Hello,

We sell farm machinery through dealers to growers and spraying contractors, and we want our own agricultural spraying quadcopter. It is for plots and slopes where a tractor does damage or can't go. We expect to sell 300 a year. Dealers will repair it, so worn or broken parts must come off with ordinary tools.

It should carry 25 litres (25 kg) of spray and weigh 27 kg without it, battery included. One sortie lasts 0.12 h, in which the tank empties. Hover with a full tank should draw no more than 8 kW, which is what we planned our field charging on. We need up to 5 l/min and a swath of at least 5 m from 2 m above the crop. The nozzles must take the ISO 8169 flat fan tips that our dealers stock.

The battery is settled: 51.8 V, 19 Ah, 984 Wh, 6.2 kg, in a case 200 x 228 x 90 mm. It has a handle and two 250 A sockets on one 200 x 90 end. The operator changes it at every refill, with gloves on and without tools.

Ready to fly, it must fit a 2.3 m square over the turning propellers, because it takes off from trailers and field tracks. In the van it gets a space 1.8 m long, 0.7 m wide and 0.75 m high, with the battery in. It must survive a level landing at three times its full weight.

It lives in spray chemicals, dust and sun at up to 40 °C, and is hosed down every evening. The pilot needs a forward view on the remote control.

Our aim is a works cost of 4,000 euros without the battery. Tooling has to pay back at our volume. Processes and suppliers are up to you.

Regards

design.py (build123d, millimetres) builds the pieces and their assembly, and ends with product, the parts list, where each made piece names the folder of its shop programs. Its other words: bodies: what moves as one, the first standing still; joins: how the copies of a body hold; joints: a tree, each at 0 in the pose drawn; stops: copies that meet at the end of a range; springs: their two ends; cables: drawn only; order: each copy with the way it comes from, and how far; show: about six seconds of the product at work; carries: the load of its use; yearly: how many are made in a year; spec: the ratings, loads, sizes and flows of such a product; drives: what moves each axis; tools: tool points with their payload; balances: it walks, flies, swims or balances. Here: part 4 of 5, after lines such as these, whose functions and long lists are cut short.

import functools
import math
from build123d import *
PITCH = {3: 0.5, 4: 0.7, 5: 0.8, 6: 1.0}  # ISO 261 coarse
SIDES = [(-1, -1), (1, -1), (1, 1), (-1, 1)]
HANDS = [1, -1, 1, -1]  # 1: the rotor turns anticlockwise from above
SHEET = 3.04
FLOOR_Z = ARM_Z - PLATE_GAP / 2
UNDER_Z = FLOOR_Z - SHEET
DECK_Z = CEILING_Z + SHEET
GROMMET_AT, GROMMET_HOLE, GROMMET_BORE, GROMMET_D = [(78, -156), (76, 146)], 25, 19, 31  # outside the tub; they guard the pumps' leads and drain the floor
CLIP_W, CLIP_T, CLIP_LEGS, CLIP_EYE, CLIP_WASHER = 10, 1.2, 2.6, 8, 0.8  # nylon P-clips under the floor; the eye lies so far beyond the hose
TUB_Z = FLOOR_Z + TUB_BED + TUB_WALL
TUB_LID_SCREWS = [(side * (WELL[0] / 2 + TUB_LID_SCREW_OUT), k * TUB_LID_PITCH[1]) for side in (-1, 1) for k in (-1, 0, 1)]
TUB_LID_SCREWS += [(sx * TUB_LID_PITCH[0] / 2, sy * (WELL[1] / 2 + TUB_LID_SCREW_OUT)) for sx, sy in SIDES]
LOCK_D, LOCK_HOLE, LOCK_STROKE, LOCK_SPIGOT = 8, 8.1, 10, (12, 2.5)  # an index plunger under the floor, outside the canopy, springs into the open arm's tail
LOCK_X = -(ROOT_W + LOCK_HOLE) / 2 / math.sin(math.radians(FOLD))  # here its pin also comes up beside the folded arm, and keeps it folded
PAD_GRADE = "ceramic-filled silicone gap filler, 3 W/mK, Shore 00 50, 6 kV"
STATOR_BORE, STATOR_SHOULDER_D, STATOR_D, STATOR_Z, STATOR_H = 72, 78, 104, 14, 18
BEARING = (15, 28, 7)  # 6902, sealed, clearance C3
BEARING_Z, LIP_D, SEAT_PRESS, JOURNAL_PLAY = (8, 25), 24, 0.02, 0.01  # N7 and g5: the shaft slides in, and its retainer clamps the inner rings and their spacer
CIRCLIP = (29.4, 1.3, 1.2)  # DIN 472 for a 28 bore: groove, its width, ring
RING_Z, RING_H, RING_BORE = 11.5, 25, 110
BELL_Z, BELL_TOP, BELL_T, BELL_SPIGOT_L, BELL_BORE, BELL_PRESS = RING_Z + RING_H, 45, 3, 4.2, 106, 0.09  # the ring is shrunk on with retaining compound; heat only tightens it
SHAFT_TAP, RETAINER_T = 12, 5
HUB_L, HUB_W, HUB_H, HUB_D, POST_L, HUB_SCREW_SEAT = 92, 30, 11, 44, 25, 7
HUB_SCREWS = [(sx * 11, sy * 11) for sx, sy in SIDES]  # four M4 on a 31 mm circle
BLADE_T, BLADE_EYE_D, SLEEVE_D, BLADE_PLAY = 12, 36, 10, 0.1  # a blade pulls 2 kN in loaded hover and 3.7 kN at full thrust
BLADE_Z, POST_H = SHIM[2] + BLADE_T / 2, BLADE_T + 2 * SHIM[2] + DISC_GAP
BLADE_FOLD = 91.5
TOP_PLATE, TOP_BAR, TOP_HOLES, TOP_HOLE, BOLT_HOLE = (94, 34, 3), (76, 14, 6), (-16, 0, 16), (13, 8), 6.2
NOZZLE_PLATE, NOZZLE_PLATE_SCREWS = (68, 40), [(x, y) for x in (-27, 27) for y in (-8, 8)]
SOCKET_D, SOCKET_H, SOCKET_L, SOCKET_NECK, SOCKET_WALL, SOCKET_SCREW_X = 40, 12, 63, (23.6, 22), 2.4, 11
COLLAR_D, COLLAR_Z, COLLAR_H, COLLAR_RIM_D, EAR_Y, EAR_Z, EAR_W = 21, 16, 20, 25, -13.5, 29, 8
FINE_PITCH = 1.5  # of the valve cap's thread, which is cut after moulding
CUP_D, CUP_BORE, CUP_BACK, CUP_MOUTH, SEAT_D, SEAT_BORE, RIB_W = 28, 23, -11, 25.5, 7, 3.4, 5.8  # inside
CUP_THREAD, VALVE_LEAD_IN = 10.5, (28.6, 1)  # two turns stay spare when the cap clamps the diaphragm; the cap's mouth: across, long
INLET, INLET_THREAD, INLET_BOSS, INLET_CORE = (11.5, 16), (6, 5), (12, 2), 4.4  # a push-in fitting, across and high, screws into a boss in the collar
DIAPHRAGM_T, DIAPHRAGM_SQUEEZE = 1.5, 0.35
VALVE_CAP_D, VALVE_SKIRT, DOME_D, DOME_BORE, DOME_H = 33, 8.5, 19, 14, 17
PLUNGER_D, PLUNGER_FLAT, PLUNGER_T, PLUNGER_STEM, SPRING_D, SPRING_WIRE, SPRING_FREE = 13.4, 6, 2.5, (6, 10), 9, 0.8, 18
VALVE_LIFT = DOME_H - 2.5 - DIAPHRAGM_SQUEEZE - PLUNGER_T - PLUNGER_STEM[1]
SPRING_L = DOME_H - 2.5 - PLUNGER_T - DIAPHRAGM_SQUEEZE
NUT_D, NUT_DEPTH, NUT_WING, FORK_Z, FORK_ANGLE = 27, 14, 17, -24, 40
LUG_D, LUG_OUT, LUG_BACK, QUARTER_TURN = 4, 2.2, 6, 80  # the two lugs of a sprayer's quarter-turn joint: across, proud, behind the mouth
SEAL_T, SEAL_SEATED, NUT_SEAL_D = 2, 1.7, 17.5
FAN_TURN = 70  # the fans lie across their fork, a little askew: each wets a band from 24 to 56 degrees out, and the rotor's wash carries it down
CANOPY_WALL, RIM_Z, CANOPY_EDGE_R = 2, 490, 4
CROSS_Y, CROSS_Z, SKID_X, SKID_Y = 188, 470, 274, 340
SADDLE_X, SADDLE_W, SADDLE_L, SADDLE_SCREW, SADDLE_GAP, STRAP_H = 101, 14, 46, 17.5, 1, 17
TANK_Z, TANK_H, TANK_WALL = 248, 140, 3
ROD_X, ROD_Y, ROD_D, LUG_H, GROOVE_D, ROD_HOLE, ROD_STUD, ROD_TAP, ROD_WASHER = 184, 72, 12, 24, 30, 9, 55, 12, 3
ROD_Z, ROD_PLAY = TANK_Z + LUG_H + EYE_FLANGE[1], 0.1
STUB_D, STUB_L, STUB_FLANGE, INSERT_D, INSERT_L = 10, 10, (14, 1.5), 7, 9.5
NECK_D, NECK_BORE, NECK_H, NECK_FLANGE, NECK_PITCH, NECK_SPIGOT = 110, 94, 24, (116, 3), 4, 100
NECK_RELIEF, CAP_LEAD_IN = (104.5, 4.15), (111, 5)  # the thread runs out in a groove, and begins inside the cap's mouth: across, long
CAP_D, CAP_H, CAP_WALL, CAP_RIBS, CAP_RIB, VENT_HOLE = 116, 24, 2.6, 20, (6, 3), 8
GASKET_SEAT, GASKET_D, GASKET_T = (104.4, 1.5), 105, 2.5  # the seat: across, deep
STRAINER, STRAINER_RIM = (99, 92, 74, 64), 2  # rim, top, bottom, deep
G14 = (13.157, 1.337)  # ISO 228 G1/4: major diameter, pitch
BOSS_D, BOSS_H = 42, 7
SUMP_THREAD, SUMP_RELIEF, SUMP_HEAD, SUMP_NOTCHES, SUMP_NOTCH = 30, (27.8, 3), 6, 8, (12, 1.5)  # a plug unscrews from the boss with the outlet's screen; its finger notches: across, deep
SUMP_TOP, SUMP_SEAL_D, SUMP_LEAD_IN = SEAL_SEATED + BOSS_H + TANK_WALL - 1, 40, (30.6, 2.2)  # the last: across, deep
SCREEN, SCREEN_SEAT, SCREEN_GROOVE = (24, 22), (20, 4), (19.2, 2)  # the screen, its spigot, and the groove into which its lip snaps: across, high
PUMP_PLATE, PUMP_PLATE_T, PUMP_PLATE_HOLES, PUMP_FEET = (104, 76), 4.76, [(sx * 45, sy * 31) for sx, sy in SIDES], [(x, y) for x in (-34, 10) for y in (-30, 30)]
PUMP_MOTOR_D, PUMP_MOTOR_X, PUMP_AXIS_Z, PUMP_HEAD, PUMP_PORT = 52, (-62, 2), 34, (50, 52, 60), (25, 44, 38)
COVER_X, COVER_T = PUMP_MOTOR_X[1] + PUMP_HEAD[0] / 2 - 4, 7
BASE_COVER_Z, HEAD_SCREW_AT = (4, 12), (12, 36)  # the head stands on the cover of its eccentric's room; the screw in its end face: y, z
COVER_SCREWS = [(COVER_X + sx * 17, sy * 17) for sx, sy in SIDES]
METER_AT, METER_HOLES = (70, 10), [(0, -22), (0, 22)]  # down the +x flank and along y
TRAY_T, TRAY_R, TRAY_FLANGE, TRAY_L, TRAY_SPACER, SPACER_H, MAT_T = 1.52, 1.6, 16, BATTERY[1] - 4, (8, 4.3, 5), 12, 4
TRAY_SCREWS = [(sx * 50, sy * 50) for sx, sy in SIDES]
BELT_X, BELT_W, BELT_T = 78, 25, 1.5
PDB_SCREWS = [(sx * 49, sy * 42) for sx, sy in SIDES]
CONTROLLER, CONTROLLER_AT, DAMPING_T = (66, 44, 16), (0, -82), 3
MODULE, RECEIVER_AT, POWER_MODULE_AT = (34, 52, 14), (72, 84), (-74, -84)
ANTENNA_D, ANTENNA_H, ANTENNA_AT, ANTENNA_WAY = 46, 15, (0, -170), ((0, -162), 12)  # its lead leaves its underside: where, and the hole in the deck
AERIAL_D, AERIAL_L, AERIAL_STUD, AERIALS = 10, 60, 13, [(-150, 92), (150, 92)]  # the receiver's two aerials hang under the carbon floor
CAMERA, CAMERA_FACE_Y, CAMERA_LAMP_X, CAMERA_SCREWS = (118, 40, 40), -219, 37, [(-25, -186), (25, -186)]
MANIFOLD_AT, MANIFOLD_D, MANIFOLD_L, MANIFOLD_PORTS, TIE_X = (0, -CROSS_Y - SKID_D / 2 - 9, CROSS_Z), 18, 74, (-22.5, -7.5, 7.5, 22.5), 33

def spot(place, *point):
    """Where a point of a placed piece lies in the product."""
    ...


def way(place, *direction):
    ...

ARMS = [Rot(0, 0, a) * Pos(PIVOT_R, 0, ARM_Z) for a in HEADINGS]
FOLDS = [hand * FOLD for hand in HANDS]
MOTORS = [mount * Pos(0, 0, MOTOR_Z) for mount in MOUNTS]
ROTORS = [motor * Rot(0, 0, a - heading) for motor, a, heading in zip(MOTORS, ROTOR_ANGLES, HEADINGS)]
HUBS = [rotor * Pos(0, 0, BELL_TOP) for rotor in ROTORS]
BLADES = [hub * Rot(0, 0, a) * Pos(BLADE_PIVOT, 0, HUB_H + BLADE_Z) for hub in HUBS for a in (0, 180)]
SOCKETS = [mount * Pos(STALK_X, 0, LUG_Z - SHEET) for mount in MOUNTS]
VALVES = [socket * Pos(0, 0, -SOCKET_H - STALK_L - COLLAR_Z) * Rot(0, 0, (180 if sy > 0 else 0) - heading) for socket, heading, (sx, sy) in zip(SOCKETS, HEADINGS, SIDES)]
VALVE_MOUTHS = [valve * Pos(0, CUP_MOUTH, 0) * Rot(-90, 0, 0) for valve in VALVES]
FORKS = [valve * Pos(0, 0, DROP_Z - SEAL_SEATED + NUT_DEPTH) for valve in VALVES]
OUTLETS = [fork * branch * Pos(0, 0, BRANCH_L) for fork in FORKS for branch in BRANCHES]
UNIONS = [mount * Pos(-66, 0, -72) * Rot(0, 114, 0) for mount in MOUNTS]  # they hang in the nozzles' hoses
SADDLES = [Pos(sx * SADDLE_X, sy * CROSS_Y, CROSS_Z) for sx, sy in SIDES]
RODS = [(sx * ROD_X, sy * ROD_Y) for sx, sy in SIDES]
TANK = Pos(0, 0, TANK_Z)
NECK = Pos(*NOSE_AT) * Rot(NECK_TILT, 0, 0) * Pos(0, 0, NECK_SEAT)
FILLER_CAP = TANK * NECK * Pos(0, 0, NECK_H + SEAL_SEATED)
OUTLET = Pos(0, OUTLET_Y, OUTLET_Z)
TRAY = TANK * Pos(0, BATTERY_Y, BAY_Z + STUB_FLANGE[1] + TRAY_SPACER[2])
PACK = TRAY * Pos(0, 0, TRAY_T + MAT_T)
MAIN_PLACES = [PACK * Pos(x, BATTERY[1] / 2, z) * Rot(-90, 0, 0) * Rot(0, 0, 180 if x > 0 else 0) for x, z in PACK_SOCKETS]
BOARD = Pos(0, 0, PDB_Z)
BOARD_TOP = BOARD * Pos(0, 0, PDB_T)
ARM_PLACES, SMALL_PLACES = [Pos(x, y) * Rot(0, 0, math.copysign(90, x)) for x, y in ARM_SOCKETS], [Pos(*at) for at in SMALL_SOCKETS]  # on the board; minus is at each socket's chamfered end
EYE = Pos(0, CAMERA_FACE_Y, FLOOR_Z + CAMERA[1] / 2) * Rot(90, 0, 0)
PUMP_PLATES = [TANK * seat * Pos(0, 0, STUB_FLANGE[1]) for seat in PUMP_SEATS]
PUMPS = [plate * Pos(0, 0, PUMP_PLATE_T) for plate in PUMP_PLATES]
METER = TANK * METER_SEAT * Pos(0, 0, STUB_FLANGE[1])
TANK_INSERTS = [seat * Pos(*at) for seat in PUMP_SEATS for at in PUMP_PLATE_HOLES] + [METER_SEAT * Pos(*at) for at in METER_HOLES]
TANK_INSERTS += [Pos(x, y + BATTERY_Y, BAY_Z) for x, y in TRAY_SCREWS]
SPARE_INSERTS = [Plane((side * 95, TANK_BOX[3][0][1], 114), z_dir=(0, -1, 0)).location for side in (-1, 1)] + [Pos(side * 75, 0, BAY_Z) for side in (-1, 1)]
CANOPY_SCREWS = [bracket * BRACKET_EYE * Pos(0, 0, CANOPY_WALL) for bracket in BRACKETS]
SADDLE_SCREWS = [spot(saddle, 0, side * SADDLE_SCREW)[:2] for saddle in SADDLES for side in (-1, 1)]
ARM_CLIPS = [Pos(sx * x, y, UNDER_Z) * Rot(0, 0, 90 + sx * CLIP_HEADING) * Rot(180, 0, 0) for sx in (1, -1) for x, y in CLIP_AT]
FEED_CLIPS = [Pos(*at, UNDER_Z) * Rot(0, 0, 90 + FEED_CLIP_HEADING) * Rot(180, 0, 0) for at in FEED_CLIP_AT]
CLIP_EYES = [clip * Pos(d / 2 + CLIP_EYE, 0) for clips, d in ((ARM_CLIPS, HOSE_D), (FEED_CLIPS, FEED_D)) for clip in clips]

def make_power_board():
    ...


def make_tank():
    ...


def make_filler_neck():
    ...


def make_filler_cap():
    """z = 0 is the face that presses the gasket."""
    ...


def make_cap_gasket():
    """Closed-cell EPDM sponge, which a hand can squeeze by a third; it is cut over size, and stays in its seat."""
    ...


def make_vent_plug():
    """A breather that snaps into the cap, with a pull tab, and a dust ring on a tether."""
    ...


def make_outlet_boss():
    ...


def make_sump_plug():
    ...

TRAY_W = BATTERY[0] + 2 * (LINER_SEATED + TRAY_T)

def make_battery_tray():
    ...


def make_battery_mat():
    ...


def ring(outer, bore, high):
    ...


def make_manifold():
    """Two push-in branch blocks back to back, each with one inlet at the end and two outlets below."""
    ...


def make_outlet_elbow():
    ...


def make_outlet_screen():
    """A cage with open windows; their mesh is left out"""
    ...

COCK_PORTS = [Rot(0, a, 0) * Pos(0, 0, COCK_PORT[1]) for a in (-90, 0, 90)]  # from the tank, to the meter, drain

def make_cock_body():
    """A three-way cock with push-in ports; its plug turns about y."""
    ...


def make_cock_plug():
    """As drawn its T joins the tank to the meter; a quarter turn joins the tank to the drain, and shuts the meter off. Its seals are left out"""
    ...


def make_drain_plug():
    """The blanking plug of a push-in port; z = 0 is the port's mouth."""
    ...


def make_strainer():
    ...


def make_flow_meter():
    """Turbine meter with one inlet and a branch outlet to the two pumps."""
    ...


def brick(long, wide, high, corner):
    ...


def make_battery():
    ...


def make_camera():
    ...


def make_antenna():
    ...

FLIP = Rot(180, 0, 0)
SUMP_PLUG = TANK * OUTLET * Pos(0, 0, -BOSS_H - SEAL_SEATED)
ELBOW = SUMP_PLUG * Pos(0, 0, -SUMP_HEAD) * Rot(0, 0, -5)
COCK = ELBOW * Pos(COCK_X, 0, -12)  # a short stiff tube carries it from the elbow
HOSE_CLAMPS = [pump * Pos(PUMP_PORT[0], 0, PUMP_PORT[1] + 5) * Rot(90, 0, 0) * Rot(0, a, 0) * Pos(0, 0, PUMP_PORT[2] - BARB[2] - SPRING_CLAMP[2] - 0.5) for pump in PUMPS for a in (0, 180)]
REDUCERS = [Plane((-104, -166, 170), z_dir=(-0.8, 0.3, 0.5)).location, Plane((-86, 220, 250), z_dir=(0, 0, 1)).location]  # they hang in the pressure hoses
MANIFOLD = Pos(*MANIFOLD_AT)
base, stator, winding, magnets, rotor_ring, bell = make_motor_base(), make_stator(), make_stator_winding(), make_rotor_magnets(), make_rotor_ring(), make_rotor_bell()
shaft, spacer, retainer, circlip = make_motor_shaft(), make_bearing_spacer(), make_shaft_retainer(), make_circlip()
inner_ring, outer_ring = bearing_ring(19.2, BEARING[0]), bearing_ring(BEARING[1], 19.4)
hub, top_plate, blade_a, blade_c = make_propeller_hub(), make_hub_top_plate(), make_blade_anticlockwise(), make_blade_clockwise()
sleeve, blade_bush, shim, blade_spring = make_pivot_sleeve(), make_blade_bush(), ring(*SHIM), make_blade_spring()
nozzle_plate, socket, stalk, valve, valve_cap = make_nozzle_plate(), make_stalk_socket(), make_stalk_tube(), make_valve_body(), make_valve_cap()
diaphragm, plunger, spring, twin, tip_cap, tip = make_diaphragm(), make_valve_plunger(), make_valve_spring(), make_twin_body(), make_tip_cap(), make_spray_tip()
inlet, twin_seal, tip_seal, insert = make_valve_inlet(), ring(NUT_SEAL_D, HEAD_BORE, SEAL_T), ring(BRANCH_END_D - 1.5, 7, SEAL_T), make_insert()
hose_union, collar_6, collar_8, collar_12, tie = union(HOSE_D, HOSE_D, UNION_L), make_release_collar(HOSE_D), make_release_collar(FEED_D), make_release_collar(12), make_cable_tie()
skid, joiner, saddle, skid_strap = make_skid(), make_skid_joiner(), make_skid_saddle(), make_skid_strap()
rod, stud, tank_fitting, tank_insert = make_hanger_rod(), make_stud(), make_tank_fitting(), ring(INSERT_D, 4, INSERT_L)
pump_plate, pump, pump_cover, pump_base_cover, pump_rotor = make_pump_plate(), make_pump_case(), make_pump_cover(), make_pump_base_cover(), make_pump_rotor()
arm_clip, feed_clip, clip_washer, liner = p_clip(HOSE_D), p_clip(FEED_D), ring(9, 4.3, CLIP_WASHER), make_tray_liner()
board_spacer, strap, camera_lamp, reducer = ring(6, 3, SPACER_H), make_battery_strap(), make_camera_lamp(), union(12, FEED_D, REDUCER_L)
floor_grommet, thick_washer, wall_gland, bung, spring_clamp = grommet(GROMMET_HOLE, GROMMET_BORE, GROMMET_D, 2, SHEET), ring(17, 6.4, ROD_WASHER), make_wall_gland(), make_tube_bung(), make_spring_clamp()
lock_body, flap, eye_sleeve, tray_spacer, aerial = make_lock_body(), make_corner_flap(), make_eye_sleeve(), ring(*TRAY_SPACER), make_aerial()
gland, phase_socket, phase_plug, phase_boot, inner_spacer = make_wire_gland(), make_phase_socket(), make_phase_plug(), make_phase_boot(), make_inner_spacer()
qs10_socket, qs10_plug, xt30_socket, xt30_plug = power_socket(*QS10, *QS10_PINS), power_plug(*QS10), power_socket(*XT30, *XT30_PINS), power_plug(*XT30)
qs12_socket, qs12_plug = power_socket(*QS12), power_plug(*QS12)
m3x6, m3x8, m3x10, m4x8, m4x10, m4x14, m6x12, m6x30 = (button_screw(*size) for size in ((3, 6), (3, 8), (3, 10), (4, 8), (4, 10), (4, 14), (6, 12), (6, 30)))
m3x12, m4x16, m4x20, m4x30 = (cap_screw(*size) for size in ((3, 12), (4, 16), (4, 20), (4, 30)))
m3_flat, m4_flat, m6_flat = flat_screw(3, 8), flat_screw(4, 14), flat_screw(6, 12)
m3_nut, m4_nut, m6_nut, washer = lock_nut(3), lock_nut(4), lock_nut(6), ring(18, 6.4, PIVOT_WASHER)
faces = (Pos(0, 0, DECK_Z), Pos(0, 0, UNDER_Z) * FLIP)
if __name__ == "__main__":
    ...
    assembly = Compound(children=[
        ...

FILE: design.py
        *[place * Pos(0, 0, STATOR_Z) * stator for place in MOTORS],  # Stator
        *[place * Pos(0, 0, STATOR_Z) * winding for place in MOTORS],  # Stator winding
        *[place * Pos(0, 0, z) * outer_ring for place in MOTORS for z in BEARING_Z],  # Bearing outer ring
        *[place * Pos(0, 0, z) * inner_ring for place in MOTORS for z in BEARING_Z],  # Bearing inner ring
        *[place * Pos(0, 0, BEARING_Z[0] + BEARING[2]) * spacer for place in MOTORS],  # Bearing spacer
        *[place * Pos(0, 0, BEARING_Z[0] - CIRCLIP[2]) * circlip for place in MOTORS],  # Circlip
        *[place * shaft for place in ROTORS],  # Motor shaft
        *[place * Pos(0, 0, BEARING_Z[0] + BEARING[2]) * inner_spacer for place in ROTORS],  # Inner spacer
        *[place * Pos(0, 0, BEARING_Z[0] - RETAINER_T) * retainer for place in ROTORS],  # Shaft retainer
        *[place * Pos(0, 0, BEARING_Z[0] - RETAINER_T) * FLIP * m6_flat for place in ROTORS],  # Retainer screw, thread lock
        *[place * bell for place in ROTORS],  # Rotor bell
        *[place * Pos(0, 0, RING_Z) * rotor_ring for place in ROTORS],  # Rotor ring
        *[place * Pos(0, 0, STATOR_Z) * magnets for place in ROTORS],  # Rotor magnets
        *[place * hub for place in HUBS],  # Propeller hub
        *[place * Pos(*at, HUB_SCREW_SEAT) * m4x16 for place in HUBS for at in HUB_SCREWS],  # Hub screw, thread lock
        *[place * blade_a for k, place in enumerate(BLADES) if HANDS[k // 2] > 0],  # Propeller blade CCW
        *[place * blade_c for k, place in enumerate(BLADES) if HANDS[k // 2] < 0],  # Propeller blade CW
        *[place * blade_bush for place in BLADES],  # Blade bush
        *[place * Pos(0, 0, -BLADE_Z) * sleeve for place in BLADES],  # Pivot sleeve
        *[place * Pos(0, 0, z) * shim for place in BLADES for z in (-BLADE_Z, BLADE_T / 2)],  # Friction washer
        *[place * Pos(0, 0, BLADE_Z) * blade_spring for place in BLADES],  # Blade spring
        *[place * Pos(0, 0, HUB_H + POST_H) * top_plate for place in HUBS],  # Hub top plate
        *[place * Pos(0, 0, POST_H - BLADE_Z + TOP_BAR[2]) * m6x30 for place in BLADES],  # Hub bolt, thread lock
        *[place * nozzle_plate for place in SOCKETS],  # Nozzle plate
        *[place * Pos(*at) * FLIP * m3x8 for place in SOCKETS for at in NOZZLE_PLATE_SCREWS],  # Nozzle plate screw
        *[place * socket for place in SOCKETS],  # Stalk socket
        *[place * Pos(x, 0) * insert for place in SOCKETS for x in (-SOCKET_SCREW_X, SOCKET_SCREW_X)],  # Socket insert
        *[place * Pos(x, 0, SHEET) * m3_flat for place in SOCKETS for x in (-SOCKET_SCREW_X, SOCKET_SCREW_X)],  # Socket screw
        *[place * Pos(0, 0, -SOCKET_H) * stalk for place in SOCKETS],  # Stalk tube
        *[place * valve for place in VALVES],  # Valve body
        *[place * Pos(0, 0, COLLAR_Z + INLET_BOSS[1]) * inlet for place in VALVES],  # Valve inlet
        *[place * Pos(EAR_W / 2, EAR_Y, EAR_Z) * Rot(0, 90, 0) * m3x12 for place in VALVES],  # Collar screw
        *[place * Pos(-EAR_W / 2, EAR_Y, EAR_Z) * Rot(0, -90, 0) * m3_nut for place in VALVES],  # Collar nut
        *[place * diaphragm for place in VALVE_MOUTHS],  # Diaphragm
        *[place * Pos(0, 0, DIAPHRAGM_T) * plunger for place in VALVE_MOUTHS],  # Valve plunger
        *[place * Pos(0, 0, DIAPHRAGM_T + PLUNGER_T) * spring for place in VALVE_MOUTHS],  # Valve spring
        *[place * valve_cap for place in VALVE_MOUTHS],  # Valve cap
        *[place * twin for place in FORKS],  # Twin body
        *[place * Pos(0, 0, -NUT_DEPTH) * twin_seal for place in FORKS],  # Twin body seal
        *[place * tip_seal for place in OUTLETS],  # Tip seal
        *[place * Pos(0, 0, SEAL_SEATED) * Rot(0, 0, FAN_TURN) * tip for place in OUTLETS],  # Spray tip
        *[place * tip_cap for place in OUTLETS],  # Tip cap
        *[place * hose_union for place in UNIONS],  # Hose union
        *[Rot(0, 0, a) * skid for a in (0, 180)],  # Skid
        *[Pos(0, y, CROSS_Z) * Rot(0, 90, 0) * joiner for y in (-CROSS_Y, CROSS_Y)],  # Skid joiner
        *[place * saddle for place in SADDLES],  # Skid saddle
        *[place * FLIP * skid_strap for place in SADDLES],  # Skid strap
        *[Pos(*at, FLOOR_Z) * m4x10 for at in SADDLE_SCREWS],  # Saddle screw, thread lock
        *[Pos(*at, CROSS_Z - STRAP_H) * FLIP * m4x30 for at in SADDLE_SCREWS],  # Strap screw
        TANK * make_tank(),  # Tank-1
        *[Pos(*at, ROD_Z) * rod for at in RODS],  # Hanger rod
        *[Pos(*at, TANK_Z + LUG_H) * eye_sleeve for at in RODS],  # Eye sleeve
        *[Pos(*at, DECK_Z) * m6x12 for at in RODS],  # Hanger screw, thread lock
        *[Pos(*at, ROD_Z + ROD_TAP - 2) * stud for at in RODS],  # Hanger stud
        *[Pos(*at, TANK_Z) * FLIP * thick_washer for at in RODS],  # Hanger washer
        *[Pos(*at, TANK_Z - ROD_WASHER) * FLIP * m6_nut for at in RODS],  # Hanger nut
        *[TANK * place * tank_fitting for place in TANK_INSERTS + SPARE_INSERTS],  # Tank fitting
        *[TANK * place * Pos(0, 0, STUB_FLANGE[1] - INSERT_L) * tank_insert for place in TANK_INSERTS + SPARE_INSERTS],  # Tank insert
        TANK * NECK * make_filler_neck(),  # Filler neck-1
        TANK * NECK * Pos(0, 0, NECK_H - STRAINER_RIM) * make_strainer(),  # Strainer-1
        FILLER_CAP * FLIP * make_cap_gasket(),  # Cap gasket-1
        FILLER_CAP * make_filler_cap(),  # Filler cap-1

        FILLER_CAP * Pos(0, 0, CAP_WALL) * Rot(0, 0, -62) * make_vent_plug(),  # Vent plug-1
        TANK * OUTLET * make_outlet_boss(),  # Outlet boss-1
        SUMP_PLUG * make_sump_plug(),  # Sump plug-1
        SUMP_PLUG * ring(SUMP_SEAL_D, SUMP_THREAD, SEAL_T),  # Sump seal-1
        SUMP_PLUG * Pos(0, 0, SUMP_TOP) * make_outlet_screen(),  # Outlet screen-1
        ELBOW * make_outlet_elbow(),  # Outlet elbow-1
        ELBOW * Pos(26, 0, -12) * Rot(0, 90, 0) * collar_12,  # Elbow collar-1
        COCK * make_cock_body(),  # Cock body-1
        COCK * make_cock_plug(),  # Cock plug-1
        *[COCK * port * collar_12 for port in COCK_PORTS],  # Cock collar
        COCK * COCK_PORTS[2] * make_drain_plug(),  # Drain plug-1
        METER * make_flow_meter(),  # Flow meter-1
        *[METER * Pos(*at, 3) * m4x10 for at in METER_HOLES],  # Meter screw
        *[place * pump_plate for place in PUMP_PLATES],  # Pump plate
        *[place * Pos(*at, PUMP_PLATE_T) * m4x10 for place in PUMP_PLATES for at in PUMP_PLATE_HOLES],  # Pump plate screw
        *[place * pump for place in PUMPS],  # Pump case
        *[place * pump_cover for place in PUMPS],  # Pump valve cover
        *[place * pump_base_cover for place in PUMPS],  # Pump base cover
        *[place * Pos(COVER_X + PUMP_HEAD[0] / 2, *HEAD_SCREW_AT) * Rot(0, 90, 0) * m3x6 for place in PUMPS],  # Pump head screw
        *[place * Pos(*at, PUMP_HEAD[2] + COVER_T) * m3x12 for place in PUMPS for at in COVER_SCREWS],  # Pump cover screw
        *[place * Pos(0, 0, PUMP_AXIS_Z) * Rot(0, 90, 0) * pump_rotor for place in PUMPS],  # Pump rotor
        *[place * Pos(*at, 4) * m4x8 for place in PUMPS for at in PUMP_FEET],  # Pump screw
        *[place * spring_clamp for place in HOSE_CLAMPS],  # Hose clamp
        *[place * reducer for place in REDUCERS],  # Hose reducer
        MANIFOLD * make_manifold(),  # Manifold-1
        *[MANIFOLD * Rot(0, a, 0) * Pos(0, 0, MANIFOLD_L / 2) * collar_8 for a in (-90, 90)],  # Manifold inlet collar
        *[MANIFOLD * Pos(x, 0, -17) * FLIP * collar_6 for x in MANIFOLD_PORTS],  # Manifold outlet collar
        *[Pos(x, -CROSS_Y, CROSS_Z) * tie for x in (-TIE_X, TIE_X)],  # Cable tie
        *[place * arm_clip for place in ARM_CLIPS],  # Arm hose clip
        *[place * feed_clip for place in FEED_CLIPS],  # Feed hose clip
        *[place * Pos(0, 0, -SHEET) * FLIP * m4_flat for place in CLIP_EYES],  # Clip screw
        *[place * Pos(0, 0, CLIP_LEGS) * clip_washer for place in CLIP_EYES],  # Clip washer
        *[place * Pos(0, 0, CLIP_LEGS + CLIP_WASHER) * m4_nut for place in CLIP_EYES],  # Clip nut
        *[Pos(*at, TUB_Z) * board_spacer for at in PDB_SCREWS],  # Spacer
        *[Pos(*at) * faces[1] * m3x10 for at in PDB_SCREWS],  # Floor screw
        *[Pos(*at) * faces[1] * m3x8 for at in CAMERA_SCREWS],  # Camera screw
        TRAY * make_battery_tray(),  # Battery tray-1
        *[TRAY * Pos(*at, -TRAY_SPACER[2]) * tray_spacer for at in TRAY_SCREWS],  # Tray spacer
        *[TRAY * Pos(*at, TRAY_T) * m4x14 for at in TRAY_SCREWS],  # Tray screw
        TRAY * Pos(0, 0, TRAY_T) * make_battery_mat(),  # Battery mat-1
        *[TRAY * Rot(0, 0, a) * Pos(TRAY_W / 2 - TRAY_T, 0, TRAY_FLANGE - 1) * liner for a in (0, 180)],  # Tray liner
        PACK * make_battery(),  # Battery-1
        *[PACK * Pos(x, 0) * strap for x in (-BELT_X, BELT_X)],  # Battery strap
        BOARD * make_power_board(),  # Power board-1
        *[BOARD_TOP * Pos(*at) * m3x8 for at in PDB_SCREWS],  # Power board screw
        *[BOARD_TOP * place * qs10_socket for place in ARM_PLACES],  # Arm socket
        *[BOARD_TOP * place * qs10_plug for place in ARM_PLACES],  # Arm plug
        *[BOARD_TOP * place * xt30_socket for place in SMALL_PLACES],  # Accessory socket
        *[BOARD_TOP * place * xt30_plug for place in SMALL_PLACES],  # Accessory plug
        *[place * qs12_socket for place in MAIN_PLACES],  # Battery socket
        *[place * qs12_plug for place in MAIN_PLACES],  # Battery plug
        Pos(*CONTROLLER_AT, TUB_Z) * brick(CONTROLLER[0] - 4, CONTROLLER[1] - 4, DAMPING_T, 1),  # Damping pad-1
        Pos(*CONTROLLER_AT, TUB_Z + DAMPING_T) * brick(*CONTROLLER, 5),  # Flight controller-1
        Pos(*POWER_MODULE_AT, TUB_Z) * brick(*MODULE, 4),  # Power module-1
        Pos(*RECEIVER_AT, TUB_Z) * brick(*MODULE, 4),  # Receiver-1
        Pos(*ANTENNA_AT, DECK_Z) * make_antenna(),  # Satellite antenna-1
        EYE * make_camera(),  # Camera-1
        *[EYE * Pos(x, 0) * camera_lamp for x in (-CAMERA_LAMP_X, CAMERA_LAMP_X)],  # Camera lamp
        *[Pos(*at, UNDER_Z) * floor_grommet for at in GROMMET_AT],  # Grommet
        *[Pos(*at, UNDER_Z) * aerial for at in AERIALS],  # Aerial
        *[Pos(*at, FLOOR_Z) * m6_nut for at in AERIALS],  # Aerial nut
    ])

ORANGE, BLACK, SILVER = "#e8590c anodised aluminium", "#1b1c1e anodised aluminium", "anodised aluminium"
PUMP = "brushless motor with controller and diaphragm pump head, 5 l/min, 3.5 bar, 44-61 V 60 W, IP67"
STATOR = "laminated outrunner motor stator 104 x 18, 36 slots, 85 KV, 7 N m, 58.8 V 4500 W"
TANK_FITTING = "blind spin-weld fitting 10 x 10, flange 14, polyethylene with a brass insert M4 x 9.5"
CAMERA_UNIT = "forward camera 720p, 120 degrees, with two 3 W lamps, 12 V, IP67"
PACK_UNIT = "lithium polymer battery pack in a hard case with a handle and two QS12 sockets, 14S 51.8 V 19 Ah 984 Wh 25 C, with protection board, fuse and thermistor"
LOCK_UNIT, PHASE_UNIT = "spring index plunger with flange, knob and rest position, hardened stainless pin 8, stroke 10, 8 kN shear", "gold bullet plug 5 mm, 130 A, in a rubber boot"
MANIFOLD_UNIT = "push-in manifold, two circuits, each 8 mm in and 2 x 6 mm out, 10 bar"
UNION_UNIT, REDUCER_UNIT, ELBOW_UNIT = "push-in union 6 mm, 10 bar", "push-in reducer 12 to 8 mm, 10 bar", "push-in elbow G1/4, 12 mm, 10 bar"
COCK_UNIT = "three-way ball valve, T bore 8, quarter turn with end stops, three 12 mm push-in ports, FKM seals, 10 bar"


def made(name, material, finish, **more):
    return {name: {"folder": name.lower().replace(" ", "_"), "material": material, "finish": finish, **more}}


def unit(name, what, material, finish, grams, **more):
    return {name: {"bought": what, "material": material, "finish": finish, "grams": grams, **more}}


def standard(what, *names, finish="stainless steel"):
    return {name: {"bought": what, "finish": finish} for name in names}


def thread(male, d, pitch, start, end):
    return {"male": male, "d": d, "pitch": pitch, "from": list(start), "to": list(end)}


def along_z(male, d, pitch, z0, z1):
    return [thread(male, d, pitch, (0, 0, z0), (0, 0, z1))]


AL, SHEET_AL, BLUE = "aluminium 6061-T6", "aluminium 5052-H32", "#2238c8 plastic"
PIECES = {
    **unit("Lower plate", "carbon fibre laminate 3 mm, glass ply on both faces, routed to the lower plate's drawing, edges sealed", "carbon fibre", "#1d1e20 plastic", 703),
    **unit("Upper plate", "carbon fibre laminate 3 mm, glass ply on both faces, routed to the upper plate's drawing, edges sealed", "carbon fibre", "#1d1e20 plastic", 545),
    **made("Lock insert", "stainless steel 303", "stainless steel"), **made("Lid insert", "stainless steel 303", "stainless steel"), **made("Standoff", AL, BLACK), **made("Fold block", AL, BLACK),
    **made("Pivot pin", "stainless steel 303", "stainless steel"), **made("Corner flap", AL, "#ff6d0a paint"),
    **made("Wire gland", "rubber EPDM", "black rubber"), **made("Canopy bracket", SHEET_AL, SILVER), **made("Canopy", "ASA", "#ff6d0a plastic"),
    **made("Bay tub", "ASA", "black plastic"), **made("Bay lid", "ASA", "black plastic"), **made("Bay gasket", "foam", "black foam"),
    **made("Wall gland", "rubber EPDM", "black rubber"), **made("Battery gland", "rubber EPDM", "black rubber"), **made("Tube bung", "rubber EPDM", "black rubber"),
    **made("Arm root", AL, "#1d1e20 paint"), **made("Motor mount", AL, ORANGE), **made("Controller lid", AL, SILVER), **made("Lamp lens", "PC", "clear"),
    **made("Speed controller board", "FR4", "green"), **made("Lamp board", "FR4", "white"), **made("Power board", "FR4", "black"), **made("Thermal pad", "silicone", "grey silicone", grade=PAD_GRADE),
    **made("Motor base", AL, ORANGE), **made("Rotor bell", AL, ORANGE), **made("Rotor ring", "mild steel S235", "black paint"),
    **made("Motor shaft", "stainless steel 303", "stainless steel"), **made("Bearing spacer", AL, "aluminium"), **made("Inner spacer", AL, "aluminium"), **made("Shaft retainer", "stainless steel 303", "stainless steel"),
    **made("Propeller hub", AL, BLACK), **made("Hub top plate", AL, BLACK), **made("Pivot sleeve", "stainless steel 303", "stainless steel"),
    **made("Propeller blade CCW", "PA6-GF30", "#4c505a plastic"), **made("Propeller blade CW", "PA6-GF30", "#4c505a plastic"), **made("Blade bush", "brass C360", "brass"),
    **made("Nozzle plate", AL, SILVER), **made("Stalk socket", "PA6-GF30", "black plastic"),
    **made("Valve body", "PP-GF30", "black plastic", threads=[thread(True, CUP_D, FINE_PITCH, (0, CUP_MOUTH, 0), (0, CUP_MOUTH - CUP_THREAD, 0)), *along_z(False, INLET_THREAD[0], PITCH[6], COLLAR_Z + INLET_BOSS[1], CUP_BORE / 2)]),
    **made("Valve cap", "PP", "black plastic", threads=along_z(False, CUP_D, FINE_PITCH, VALVE_LEAD_IN[1] - VALVE_SKIRT, 0.8)),
    **made("Diaphragm", "rubber FKM", "black rubber"), **made("Valve plunger", "acetal (POM)", "white plastic"), **made("Valve spring", "stainless steel 304", "stainless steel"),
    **made("Skid", AL, SILVER), **made("Skid joiner", AL, "aluminium"), **made("Skid saddle", AL, BLACK), **made("Skid strap", AL, BLACK),
    **made("Tank", "HDPE", "#e4e4e4 plastic"), **made("Hanger rod", "aluminium 7075-T6", SILVER), **made("Eye sleeve", "stainless steel 303", "stainless steel"),
    **made("Filler neck", "HDPE", "#e4e4e4 plastic", threads=along_z(True, NECK_D, NECK_PITCH, NECK_H, NECK_FLANGE[1] + NECK_RELIEF[1])),
    **made("Filler cap", "PP", "#0a55d8 plastic", threads=along_z(False, NECK_D, NECK_PITCH, CAP_WALL - CAP_H + CAP_LEAD_IN[1], -GASKET_SEAT[1])), **made("Cap gasket", "foam", "black foam"),
    **made("Vent plug", "TPE", "white plastic"), **made("Outlet boss", "HDPE", "#e4e4e4 plastic", threads=along_z(False, SUMP_THREAD, FINE_PITCH, SUMP_LEAD_IN[1] - BOSS_H, TANK_WALL)), **made("Pump plate", AL, BLACK),
    **made("Sump plug", "PP", "#e4e4e4 plastic", threads=along_z(True, SUMP_THREAD, FINE_PITCH, SUMP_TOP, SUMP_RELIEF[1]) + along_z(False, *G14, -SUMP_HEAD, SUMP_TOP + SCREEN_SEAT[1])),
    **made("Battery tray", SHEET_AL, SILVER), **made("Battery mat", "foam", "black foam"),
    **standard("ISO7380 M4x10", "Frame screw, thread lock", "Saddle screw, thread lock", "Meter screw", "Pump plate screw"), **standard("ISO7380 M4x8", "Pump screw", "Lock screw, thread lock"), **standard("ROD M6x55", "Hanger stud", finish="blackened steel"),
    **standard("ISO7380 M6x12", "Pivot screw, thread lock", "Hanger screw, thread lock"), **standard("ISO7380 M6x30", "Hub bolt, thread lock"),
    **unit("Friction washer", "nylon washer 20 x 10.5 x 1", "PA6", "black plastic", 0.26),
    **unit("Blade spring", "disc spring DIN 2093 C, 20 x 10.2 x 0.5, 254 N, stainless", "stainless spring steel 301", "stainless steel", 0.91, flexible=True),
    **standard("ISO7380 M4x14", "Tray screw"), **standard("ISO10642 M4x14", "Clip screw"), **standard("ISO7089 M4", "Clip washer"), **standard("ISO10511 M4", "Clip nut"),
    **standard("ISO7380 M3x6", "Bracket screw", "Controller screw", "Pump head screw", "Bay lid screw"), **standard("ISO7380 M3x6", "Canopy screw", finish="blackened steel"),
    **standard("ISO7380 M3x8", "Nozzle plate screw", "Camera screw", "Power board screw"), **standard("ISO7380 M3x10", "Floor screw"), **standard("ISO4762 M3x12", "Collar screw", finish="blackened steel"),
    **standard("ISO4762 M4x20", "Clamp screw", finish="blackened steel"), **standard("ISO4762 M4x16", "Hub screw, thread lock", finish="blackened steel"),
    **standard("ISO4762 M4x30", "Motor screw, thread lock", "Strap screw", finish="blackened steel"),
    **standard("ISO4762 M3x12", "Pump cover screw"), **standard("ISO10642 M3x8", "Socket screw"), **standard("ISO10642 M6x12", "Retainer screw, thread lock"),
    **standard("ISO4026 M4x5", "Lens set screw", finish="blackened steel"), **standard("TAPPING 2.2x6.5", "Lamp screw"),
    **standard("ISO10511 M3", "Collar nut", finish="blackened steel"), **standard("ISO7040 M6", "Hanger nut", "Aerial nut", finish="blackened steel"),
    **standard("BEARING 6902", "Bearing outer ring", "Bearing inner ring", finish="steel"), **standard("INSERT M3x5.7", "Socket insert", finish="brass"),
    **unit("Pivot washer", "large washer ISO7093 M6, 18 x 1.6", "stainless steel 304", "stainless steel", 2.8), **unit("Hanger washer", "heavy washer DIN 7349 M6, 17 x 3", "stainless steel 304", "stainless steel", 4.6),
    **unit("Lock pin", LOCK_UNIT, "stainless steel 420", "black plastic", 19), **unit("Lock body", LOCK_UNIT, "zinc", "zinc steel", 30),
    **unit("Clamp pin", "slotted spring pin ISO 8752 3 x 6, 6 kN double shear", "spring steel", "blackened steel", 0.2),
    **unit("Root pin", "slotted spring pin ISO 8752 3 x 6, 6 kN double shear", "spring steel", "blackened steel", 0.2),
    **unit("Pivot bush", "flanged composite bush 12 x 14 x 7, flange 20", "mild steel strip with sintered bronze and PTFE lining", "tin-plated steel", 3.4),
    **unit("Arm tube", "roll-wrapped carbon fibre tube 40 x 36, cut to length, slotted and drilled", "carbon fibre", "#1d1e20 plastic", 137),
    **unit("Stalk tube", "roll-wrapped carbon fibre tube 16 x 13, cut to length and slotted", "carbon fibre", "#1d1e20 plastic", 10),
    **unit("Stator", STATOR, "electrical steel", "grey steel", 355), **unit("Stator winding", "enamelled copper wire 0.8, class 220, 36 coils in three phases, varnished", "copper", "copper", 190),
    **unit("Rotor magnets", "set of 40 arc magnets N45SH, 7 x 2.5 x 18, in a spacer band", "neodymium magnet", "nickel", 96),
    **unit("Circlip", "bore circlip DIN 472 28 x 1.2, groove 29.4 x 1.3", "spring steel", "blackened steel", 1.8, flexible=True),
    **unit("Twin body seal", "flat sealing ring 17.5 x 12.5 x 2, FKM", "rubber FKM", "black rubber", 0.7), **unit("Tip seal", "flat sealing ring 16.5 x 7 x 2, FKM", "rubber FKM", "black rubber", 0.6),
    **unit("Spray tip", "flat fan spray tip 80-02, ISO 10625 yellow, 0.8 l/min at 3 bar", "acetal (POM)", "#e6c81e plastic", 1),
    **unit("Twin body", "quarter-turn twin nozzle adapter, outlets 80 degrees apart, 10 bar", "PP-GF30", "black plastic", 20),
    **unit("Tip cap", "quarter-turn nozzle cap, slotted for flat fan tips to ISO 8169, 10 bar", "PP", "#f0480e plastic", 5),
    **unit("Valve inlet", "push-in fitting M6, 6 mm tube, straight, round body with hexagon socket and sealing washer, 10 bar", "stainless steel 316", "stainless steel", 7,
           threads=along_z(True, INLET_THREAD[0], PITCH[6], 0, -INLET_THREAD[1])),
    **unit("Hose union", UNION_UNIT, "PBT", "black plastic", 5),
    **unit("Hose reducer", REDUCER_UNIT, "PBT", "black plastic", 11),
    **unit("Hose clamp", "spring band clamp for a 12 mm hose, band 6 x 0.6, stainless", "stainless spring steel 301", "stainless steel", 1.4),
    **unit("Cock body", COCK_UNIT, "PP", "white plastic", 20), **unit("Cock plug", COCK_UNIT, "PP", BLUE, 7), **unit("Cock collar", COCK_UNIT, "acetal (POM)", BLUE, 0.6),
    **unit("Drain plug", "blanking plug for a 12 mm push-in port", "PP", "white plastic", 3),
    **unit("Outlet screen", "suction strainer 24 x 22, snap-on 20, stainless 100 mesh (0.15 mm) in a cage", "PP", BLUE, 3),
    **unit("Sump seal", "flat sealing ring 40 x 30 x 2, FKM", "rubber FKM", "black rubber", 2),
    **unit("Breather", "snap-in membrane vent for an 8 mm hole in a 1.6 mm wall, with seal, IP67", "PP", "black plastic", 0.5),
    **unit("Outlet elbow", ELBOW_UNIT, "PBT", "black plastic", 24, threads=along_z(True, *G14, 0, 10)), **unit("Elbow collar", ELBOW_UNIT, "acetal (POM)", BLUE, 0.6),
    **unit("Manifold", MANIFOLD_UNIT, "PBT", "black plastic", 26), **unit("Manifold inlet collar", MANIFOLD_UNIT, "acetal (POM)", BLUE, 0.4), **unit("Manifold outlet collar", MANIFOLD_UNIT, "acetal (POM)", BLUE, 0.3),
    **unit("Cable tie", "cable tie 3.6 x 200, nylon, 180 N", "PA6", "black plastic", 0.7, flexible=True),
    **unit("Arm hose clip", "nylon P-clip 6 mm, 10 wide, M4, black", "PA6", "black plastic", 0.65, flexible=True),
    **unit("Feed hose clip", "nylon P-clip 8 mm, 10 wide, M4, black", "PA6", "black plastic", 0.75, flexible=True),
    **unit("Tank fitting", TANK_FITTING, "HDPE", "#e4e4e4 plastic", 0.6), **unit("Tank insert", TANK_FITTING, "brass", "brass", 2.1, threads=along_z(False, 4, PITCH[4], INSERT_L, 0)),
    **unit("Strainer", "filler strainer basket 100 mm, 30 mesh", "PP", "black plastic", 18),
    **unit("Flow meter", "turbine flow meter 0.5-12 l/min, 5 V, with 12 mm push-in inlet and branch outlet", "acetal (POM)", "white plastic", 45),
    **unit("Pump case", PUMP, "PA6-GF30", "black plastic", 262, threads=[thread(False, 3, PITCH[3], (*at, PUMP_HEAD[2]), (*at, PUMP_HEAD[2] - 7)) for at in COVER_SCREWS]
           + [thread(False, 3, PITCH[3], *[(COVER_X + PUMP_HEAD[0] / 2 - deep, *HEAD_SCREW_AT) for deep in (0, 7)])]),
    **unit("Pump valve cover", PUMP, "PA6-GF30", "#e0a010 plastic", 25), **unit("Pump base cover", PUMP, "PA6-GF30", "#e0a010 plastic", 6), **unit("Pump rotor", PUMP, "steel", "steel", 95),
    **unit("Spacer", "aluminium round spacer M3 x 12, threaded, outside 6", "aluminium", "plain aluminium", 0.7, threads=along_z(False, 3, PITCH[3], 0, SPACER_H)),
    **unit("Tray spacer", "aluminium round spacer M4 x 5, plain, outside 8", "aluminium", "plain aluminium", 0.5),
    **unit("Battery", PACK_UNIT, "lithium polymer", "#d2d4d6 plastic", 6200), **unit("Battery socket", PACK_UNIT, "PA6", "black plastic", 28),
    **unit("Battery strap", "hook-and-loop strap 25 x 750", "fabric", "light grey fabric", 18, flexible=True),
    **unit("Arm socket", "QS10 board socket 180 A", "PA6", "black plastic", 20), **unit("Arm plug", "QS10 cable plug 180 A", "PA6", "black plastic", 22),
    **unit("Accessory socket", "XT30 board socket 15 A", "PA6", "yellow plastic", 1), **unit("Accessory plug", "XT30 cable plug 15 A", "PA6", "yellow plastic", 1),
    **unit("Battery plug", "QS12 anti-spark cable plug 250 A", "PA6", "black plastic", 32),
    **unit("Tray liner", "self-adhesive foam tape 9 x 3, cut to 218", "foam", "black foam", 0.8), **unit("Damping pad", "double-sided damping foam pad 3 mm", "foam", "black foam", 2),
    **unit("Flight controller", "agricultural flight controller with inertial sensors and barometer, 5 V 3 W", "aluminium", "light grey paint", 90),
    **unit("Power module", "power module 58.8 V in, 5 V 5 A and 12 V 3 A out", "aluminium", "light grey paint", 45),
    **unit("Receiver", "2.4 GHz control, data and video receiver, 12 V 3 W", "ABS", "black plastic", 40),
    **unit("Aerial", "2.4 GHz dipole antenna on an M6 stud, with coaxial lead and plug, IP67", "ABS", "black plastic", 9, threads=along_z(True, 6, PITCH[6], AERIAL_STUD, 0)),
    **unit("Satellite antenna", "GNSS antenna with compass, 5 V, IP67", "ABS", "white plastic", 35),
    **unit("Camera", CAMERA_UNIT, "ABS", "black plastic", 85, threads=[thread(False, 3, PITCH[3], (x, -CAMERA[1] / 2, CAMERA_FACE_Y - y), (x, 8 - CAMERA[1] / 2, CAMERA_FACE_Y - y)) for x, y in CAMERA_SCREWS]),
    **unit("Camera lamp", CAMERA_UNIT, "PC", "#e8e2cc plastic", 2),
    **unit("Grommet", "rubber grommet for a 25 mm hole, 25 x 19, 3 mm panel", "rubber", "black rubber", 3.2, flexible=True),
    **unit("Phase socket", "gold bullet socket 5 mm, 130 A, for a board", "brass", "gold", 1.4),
    **unit("Phase plug", PHASE_UNIT, "brass", "gold", 2.8), **unit("Phase boot", PHASE_UNIT, "rubber EPDM", "black rubber", 0.8),
}


def copies(name, count, k=0):
    """The k-th set of so many copies."""
    return [f"{name}-{k * count + i + 1}" for i in range(count)]


def sets(counts, k):
    return [copy for name, count in counts.items() for copy in copies(name, count, k)]


def blade(k):
    return f"Propeller blade {'CCW' if HANDS[k // 2] > 0 else 'CW'}-{k // 4 * 2 + k % 2 + 1}"


ON_ARM = {"Arm root": 1, "Pivot bush": 2, "Arm tube": 1, "Motor mount": 1, "Clamp screw": 3, "Clamp pin": 2, "Thermal pad": 1, "Speed controller board": 1, "Controller screw": 4, "Controller lid": 1,
          "Lamp lens": 1, "Lamp board": 1, "Lamp screw": 2, "Lens set screw": 2, "Motor base": 1, "Motor screw, thread lock": 4, "Stator": 1, "Stator winding": 1, "Bearing outer ring": 2,
          "Bearing spacer": 1, "Circlip": 1, "Nozzle plate": 1, "Nozzle plate screw": 4, "Stalk socket": 1, "Socket insert": 2, "Socket screw": 2, "Stalk tube": 1, "Valve body": 1,
          "Collar screw": 1, "Collar nut": 1, "Diaphragm": 1, "Valve spring": 1, "Valve cap": 1, "Valve inlet": 1, "Twin body": 1, "Twin body seal": 1, "Tip seal": 2, "Spray tip": 2, "Tip cap": 2,
          "Hose union": 1, "Tube bung": 1, "Corner flap": 1, "Root pin": 2, "Wire gland": 1, "Phase socket": 3, "Phase plug": 3, "Phase boot": 3}
ON_ROTOR = {"Bearing inner ring": 2, "Motor shaft": 1, "Shaft retainer": 1, "Retainer screw, thread lock": 1, "Rotor bell": 1, "Rotor ring": 1, "Rotor magnets": 1, "Propeller hub": 1, "Hub screw, thread lock": 4,
            "Pivot sleeve": 2, "Friction washer": 4, "Blade spring": 2, "Inner spacer": 1, "Hub top plate": 1, "Hub bolt, thread lock": 2}
ABOVE, BELOW, BEHIND = (0, 0, 1), (0, 0, -1), (0, 1, 0)
CANOPY_LIFT, SCREW_OUT = 200, 360 * 6 / PITCH[3]
UNSCREWED = {f"canopy screw {n}": SCREW_OUT for n in range(1, 5)}

BODIES = {"frame": ["Lower plate-1"], "canopy": ["Canopy-1"], "filler cap": ["Filler cap-1", "Cap gasket-1", "Vent plug-1"], "cock": ["Cock plug-1"]}
# Its four screws hold the canopy, which comes off only for service; "hand" says only that it is lifted off by hand
JOINTS = [{"name": "canopy", "type": "slide", "on": "frame", "moves": "canopy", "at": (0, 0, RIM_Z), "axis": ABOVE, "range": [0, CANOPY_LIFT], "comes_out": True, "after": UNSCREWED, "holds_by": "hand"},
          {"name": "filler cap", "type": "screw", "on": "frame", "moves": "filler cap", "at": spot(FILLER_CAP, 0, 0, 0), "axis": way(FILLER_CAP, *ABOVE), "pitch": NECK_PITCH,
           "range": [0, 360 * CAP_H / NECK_PITCH], "comes_out": True},
          {"name": "cock", "type": "hinge", "on": "frame", "moves": "cock", "at": spot(COCK, 0, 0, 0), "axis": way(COCK, 0, -1, 0), "range": [0, 90], "holds_by": ["Cock plug-1", "Cock body-1"]}]
STOPS, DRIVES, SPRINGS = [], [], []
# "glue" under foam, electronic units and thermal pads is their own adhesive face or double-sided tape, on the windings their varnish, and round a controller's lid its bead of
# silicone sealant, in which the lamps' lenses, the tub and the screws through its floor are set too;
# "press" on a plug is the grip of its sprung contacts, and on a socket insert means melted in; "tie" on a battery strap is hook and loop
JOINS = [["Filler neck-1", "Tank-1", "weld"], ["Outlet boss-1", "Tank-1", "weld"], ["Vent plug-1", "Filler cap-1", "snap"], ["Cap gasket-1", "Filler cap-1", "press"],
         *[[copy, "Battery tray-1", "glue"] for copy in ("Battery mat-1", *copies("Tray liner", 2))], ["Damping pad-1", "Bay tub-1", "glue"], ["Flight controller-1", "Damping pad-1", "glue"],
         *[[copy, "Bay tub-1", "glue"] for copy in ("Power module-1", "Receiver-1", "Bay gasket-1", "Lower plate-1")], ["Satellite antenna-1", "Upper plate-1", "glue"],
         *[[copy, "Bay tub-1", "snap"] for copy in (*copies("Wall gland", 3), "Battery gland-1", "Breather-1")], ["Outlet screen-1", "Sump plug-1", "snap"], ["Drain plug-1", "Cock body-1", "press"],
         *[[f"Battery plug-{n}", f"Battery socket-{n}", "press"] for n in (1, 2)],
         *[[copy, "Tank-1", "weld"] for copy in copies("Tank fitting", len(TANK_INSERTS + SPARE_INSERTS))],
         *[[copy, "Lower plate-1", "snap"] for copy in copies("Grommet", 2)],
         *[[copy, "Lower plate-1", "glue"] for copy in copies("Lock insert", 8)], *[[copy, "Upper plate-1", "glue"] for copy in copies("Lid insert", len(TUB_LID_SCREWS))],
         *[[joiner, skid, "glue"] for joiner in copies("Skid joiner", 2) for skid in copies("Skid", 2)],
         *[[f"{half}-{k + 1}", f"Skid-{1 if sx > 0 else 2}", "clamp"] for k, (sx, sy) in enumerate(SIDES) for half in ("Skid saddle", "Skid strap")],
         *[[tie, held, "tie"] for tie, skid in zip(copies("Cable tie", 2), ("Skid-2", "Skid-1")) for held in (skid, "Manifold-1")],
         *[[strap, held, "tie"] for strap in copies("Battery strap", 2) for held in ("Battery-1", "Battery tray-1")]]
for kind, count in (("Arm", 4), ("Accessory", 3)):
    for n in range(1, count + 1):
        JOINS += [[f"{kind} socket-{n}", "Power board-1", "solder"], [f"{kind} plug-{n}", f"{kind} socket-{n}", "press"]]
for k, n in enumerate(range(1, 5)):
    arm, rotor, pin, screw_out, valve = f"arm {n}", f"rotor {n}", f"lock pin {n}", f"canopy screw {n}", f"valve {n}"
    BODIES |= {arm: sets(ON_ARM, k), rotor: sets(ON_ROTOR, k), pin: [f"Lock pin-{n}"], screw_out: [f"Canopy screw-{n}"], valve: [f"Valve plunger-{n}"]}
    JOINTS += [
        {"name": screw_out, "type": "screw", "on": "frame", "moves": screw_out, "at": spot(CANOPY_SCREWS[k], 0, 0, 0), "axis": way(CANOPY_SCREWS[k], *ABOVE), "pitch": PITCH[3],
         "range": [0, SCREW_OUT], "comes_out": True},
        {"name": pin, "type": "slide", "on": "frame", "moves": pin, "at": spot(ARMS[k], LOCK_X, 0, 0), "axis": BELOW, "range": [0, LOCK_STROKE],
         "holds_by": [f"Lock pin-{n}", f"Lock body-{n}"]},
        {"name": f"fold {n}", "type": "hinge", "on": "frame", "moves": arm, "at": spot(ARMS[k], 0, 0, 0), "axis": ABOVE, "range": sorted([0, FOLDS[k]]),
         "after": {pin: LOCK_STROKE}, "holds_by": [f"Lock pin-{n}", f"Arm root-{n}"]},
        {"name": rotor, "type": "hinge", "on": arm, "moves": rotor, "at": spot(MOTORS[k], 0, 0, BELL_Z), "axis": (0, 0, HANDS[k])},
        {"name": valve, "type": "slide", "on": arm, "moves": valve, "at": spot(VALVE_MOUTHS[k], 0, 0, 0), "axis": way(VALVE_MOUTHS[k], *ABOVE), "range": [0, VALVE_LIFT], "holds_by": "load"}]
    STOPS += [{"joint": f"fold {n}", "at": at, "between": [f"Arm root-{n}", f"Fold block-{n}"]} for at in (0, FOLDS[k])]
    STOPS += [{"joint": pin, "at": 0, "between": [f"Lock pin-{n}", f"Lock body-{n}"]}, {"joint": valve, "at": 0, "between": [f"Valve plunger-{n}", f"Diaphragm-{n}"]},
              {"joint": valve, "at": VALVE_LIFT, "between": [f"Valve plunger-{n}", f"Valve cap-{n}"]}]
    DRIVES += [{"joint": rotor, "by": [f"Stator-{n}", f"Rotor magnets-{n}"], "rated": 7, "peak": 12, "speed": 5000 * 6, "brake": False}]
    SPRINGS += [{"copy": f"Valve spring-{n}", "from": [valve, spot(VALVE_MOUTHS[k], 0, 0, DIAPHRAGM_T + PLUNGER_T)], "to": [arm, spot(VALVE_MOUTHS[k], 0, 0, DIAPHRAGM_T + PLUNGER_T + SPRING_L)]}]
    JOINS += [[f"{a}-{n}", f"{b}-{n}", how] for a, b, how in (
        ("Arm tube", "Arm root", "glue"), ("Motor mount", "Arm tube", "clamp"), ("Thermal pad", "Motor mount", "glue"), ("Stator", "Motor base", "glue"), ("Stator winding", "Stator", "glue"),
        ("Circlip", "Motor base", "snap"), ("Corner flap", "Arm root", "glue"), ("Wire gland", "Motor mount", "press"), ("Tube bung", "Arm tube", "press"), ("Controller lid", "Motor mount", "glue"),
        ("Rotor magnets", "Rotor ring", "glue"), ("Rotor ring", "Rotor bell", "press"), ("Stalk tube", "Stalk socket", "glue"), ("Valve body", "Stalk tube", "clamp"))]
    JOINS += [[copy, f"{seat}-{n}", "press"] for name, seat in (("Pivot bush", "Arm root"), ("Clamp pin", "Motor mount"), ("Bearing outer ring", "Motor base"), ("Root pin", "Arm root"), ("Socket insert", "Stalk socket"))
              for copy in copies(name, 2, k)]
    for socket, plug, boot in zip(*[copies(f"Phase {name}", 3, k) for name in ("socket", "plug", "boot")]):
        JOINS += [[socket, f"Speed controller board-{n}", "solder"], [plug, socket, "press"], [boot, f"Motor base-{n}", "press"]]
    for j in (2 * k, 2 * k + 1):
        name = f"blade {j + 1}"
        BODIES[name] = [blade(j), f"Blade bush-{j + 1}"]
        JOINS += [[blade(j), f"Blade bush-{j + 1}", "overmould"]]
        JOINTS += [{"name": name, "type": "hinge", "on": rotor, "moves": name, "at": spot(BLADES[j], 0, 0, 0), "axis": ABOVE, "range": [-BLADE_FOLD, BLADE_FOLD],
                    "holds_by": [f"Friction washer-{2 * j + 2}", blade(j)]}]
        STOPS += [{"joint": name, "at": at, "between": [blade(j), f"Propeller hub-{n}"]} for at in (-BLADE_FOLD, BLADE_FOLD)]
for k, name in enumerate(("front pump", "rear pump")):
    BODIES[name] = [f"Pump rotor-{k + 1}"]
    JOINTS += [{"name": name, "type": "hinge", "on": "frame", "moves": name, "at": spot(PUMPS[k], 0, 0, PUMP_AXIS_Z), "axis": way(PUMPS[k], 1, 0, 0)}]
    DRIVES += [{"joint": name, "by": [f"Pump case-{k + 1}", f"Pump rotor-{k + 1}"], "rated": 0.15, "peak": 0.3, "speed": 3000 * 6, "brake": False}]


# Every screw that goes into metal is set with thread lock; the canopy's screws and the lenses' set screws, which are undone in the field, have a nylon patch
def put(names, side=None, travel=0, **more):
    return {"put": [names] if isinstance(names, str) else names, **({"from": side, "travel": travel} if side else {}), **more}


def built(name, side, travel, *steps, **more):
    """A group that is built aside and then fitted."""
    return [{"group": name, "steps": list(steps)}, put(f"@{name}", side, travel, **more)]


def quarter_turn(place, sense):
    return {"at": spot(place, 0, 0, 0), "axis": way(place, *ABOVE), "angle": sense * QUARTER_TURN}


def nozzle_steps(k):
    n, mouth, tips = k + 1, way(VALVE_MOUTHS[k], *ABOVE), []
    for j, outlet in enumerate(OUTLETS[2 * k:2 * k + 2], 2 * k + 1):
        tips += built(f"tip {j}", way(outlet, *ABOVE), 15, put(f"Tip cap-{j}"), put(f"Spray tip-{j}", way(outlet, *BELOW), 25), put(f"Tip seal-{j}", way(outlet, *BELOW), 15), turn=quarter_turn(outlet, 1))
    twin = built(f"twin outlet {n}", BELOW, 20, put(f"Twin body-{n}"), put(f"Twin body seal-{n}", ABOVE, 20), *tips, turn=quarter_turn(FORKS[k], -1))
    cap = built(f"valve cap {n}", mouth, 15, put(f"Valve cap-{n}"), *[put(f"{name}-{n}", way(VALVE_MOUTHS[k], *BELOW), 25) for name in ("Valve spring", "Valve plunger", "Diaphragm")])
    valve = built(f"valve {n}", BELOW, 25, put(f"Valve body-{n}"), put(f"Valve inlet-{n}", ABOVE, 26), *cap, *twin)
    stalk = built(f"stalk {n}", BELOW, 10, put(f"Stalk socket-{n}"), put(copies("Socket insert", 2, k), ABOVE, 10), put(f"Nozzle plate-{n}", ABOVE, 10),
                  put(copies("Socket screw", 2, k), ABOVE, 10), put(f"Stalk tube-{n}", BELOW, 55))
    return [*stalk, put(copies("Nozzle plate screw", 4, k), BELOW, 120), *valve, put(f"Collar screw-{n}", way(VALVES[k], 1, 0, 0), 15), put(f"Collar nut-{n}", way(VALVES[k], -1, 0, 0), 8)]


def motor_steps(k):
    n, (lower, upper) = k + 1, [[f"Bearing outer ring-{j}", f"Bearing inner ring-{j}"] for j in (2 * k + 1, 2 * k + 2)]
    rotor = built(f"rotor {n}", ABOVE, 40, put(f"Rotor bell-{n}"), put(f"Rotor ring-{n}", BELOW, 10), put(f"Rotor magnets-{n}", BELOW, 25), put(f"Motor shaft-{n}", BELOW, 40),
                  put(f"Propeller hub-{n}", ABOVE, 10), put(copies("Hub screw, thread lock", 4, k), ABOVE, 32))
    stator = built(f"stator {n}", ABOVE, 25, put(f"Stator-{n}"), put(f"Stator winding-{n}", in_place="wound"))
    plugs = [put([plug, boot], BELOW, 12) for plug, boot in zip(copies("Phase plug", 3, k), copies("Phase boot", 3, k))]
    return [*built(f"motor {n}", ABOVE, 16, put(f"Motor base-{n}"), *stator, *plugs, put(upper, BELOW, 35), put([f"Bearing spacer-{n}", f"Inner spacer-{n}"], BELOW, 28),
                   put(lower, BELOW, 18), put(f"Circlip-{n}", BELOW, 10), *rotor, put(f"Shaft retainer-{n}", BELOW, 10), put(f"Retainer screw, thread lock-{n}", BELOW, 15)),
            put(copies("Motor screw, thread lock", 4, k), BELOW, 35)]
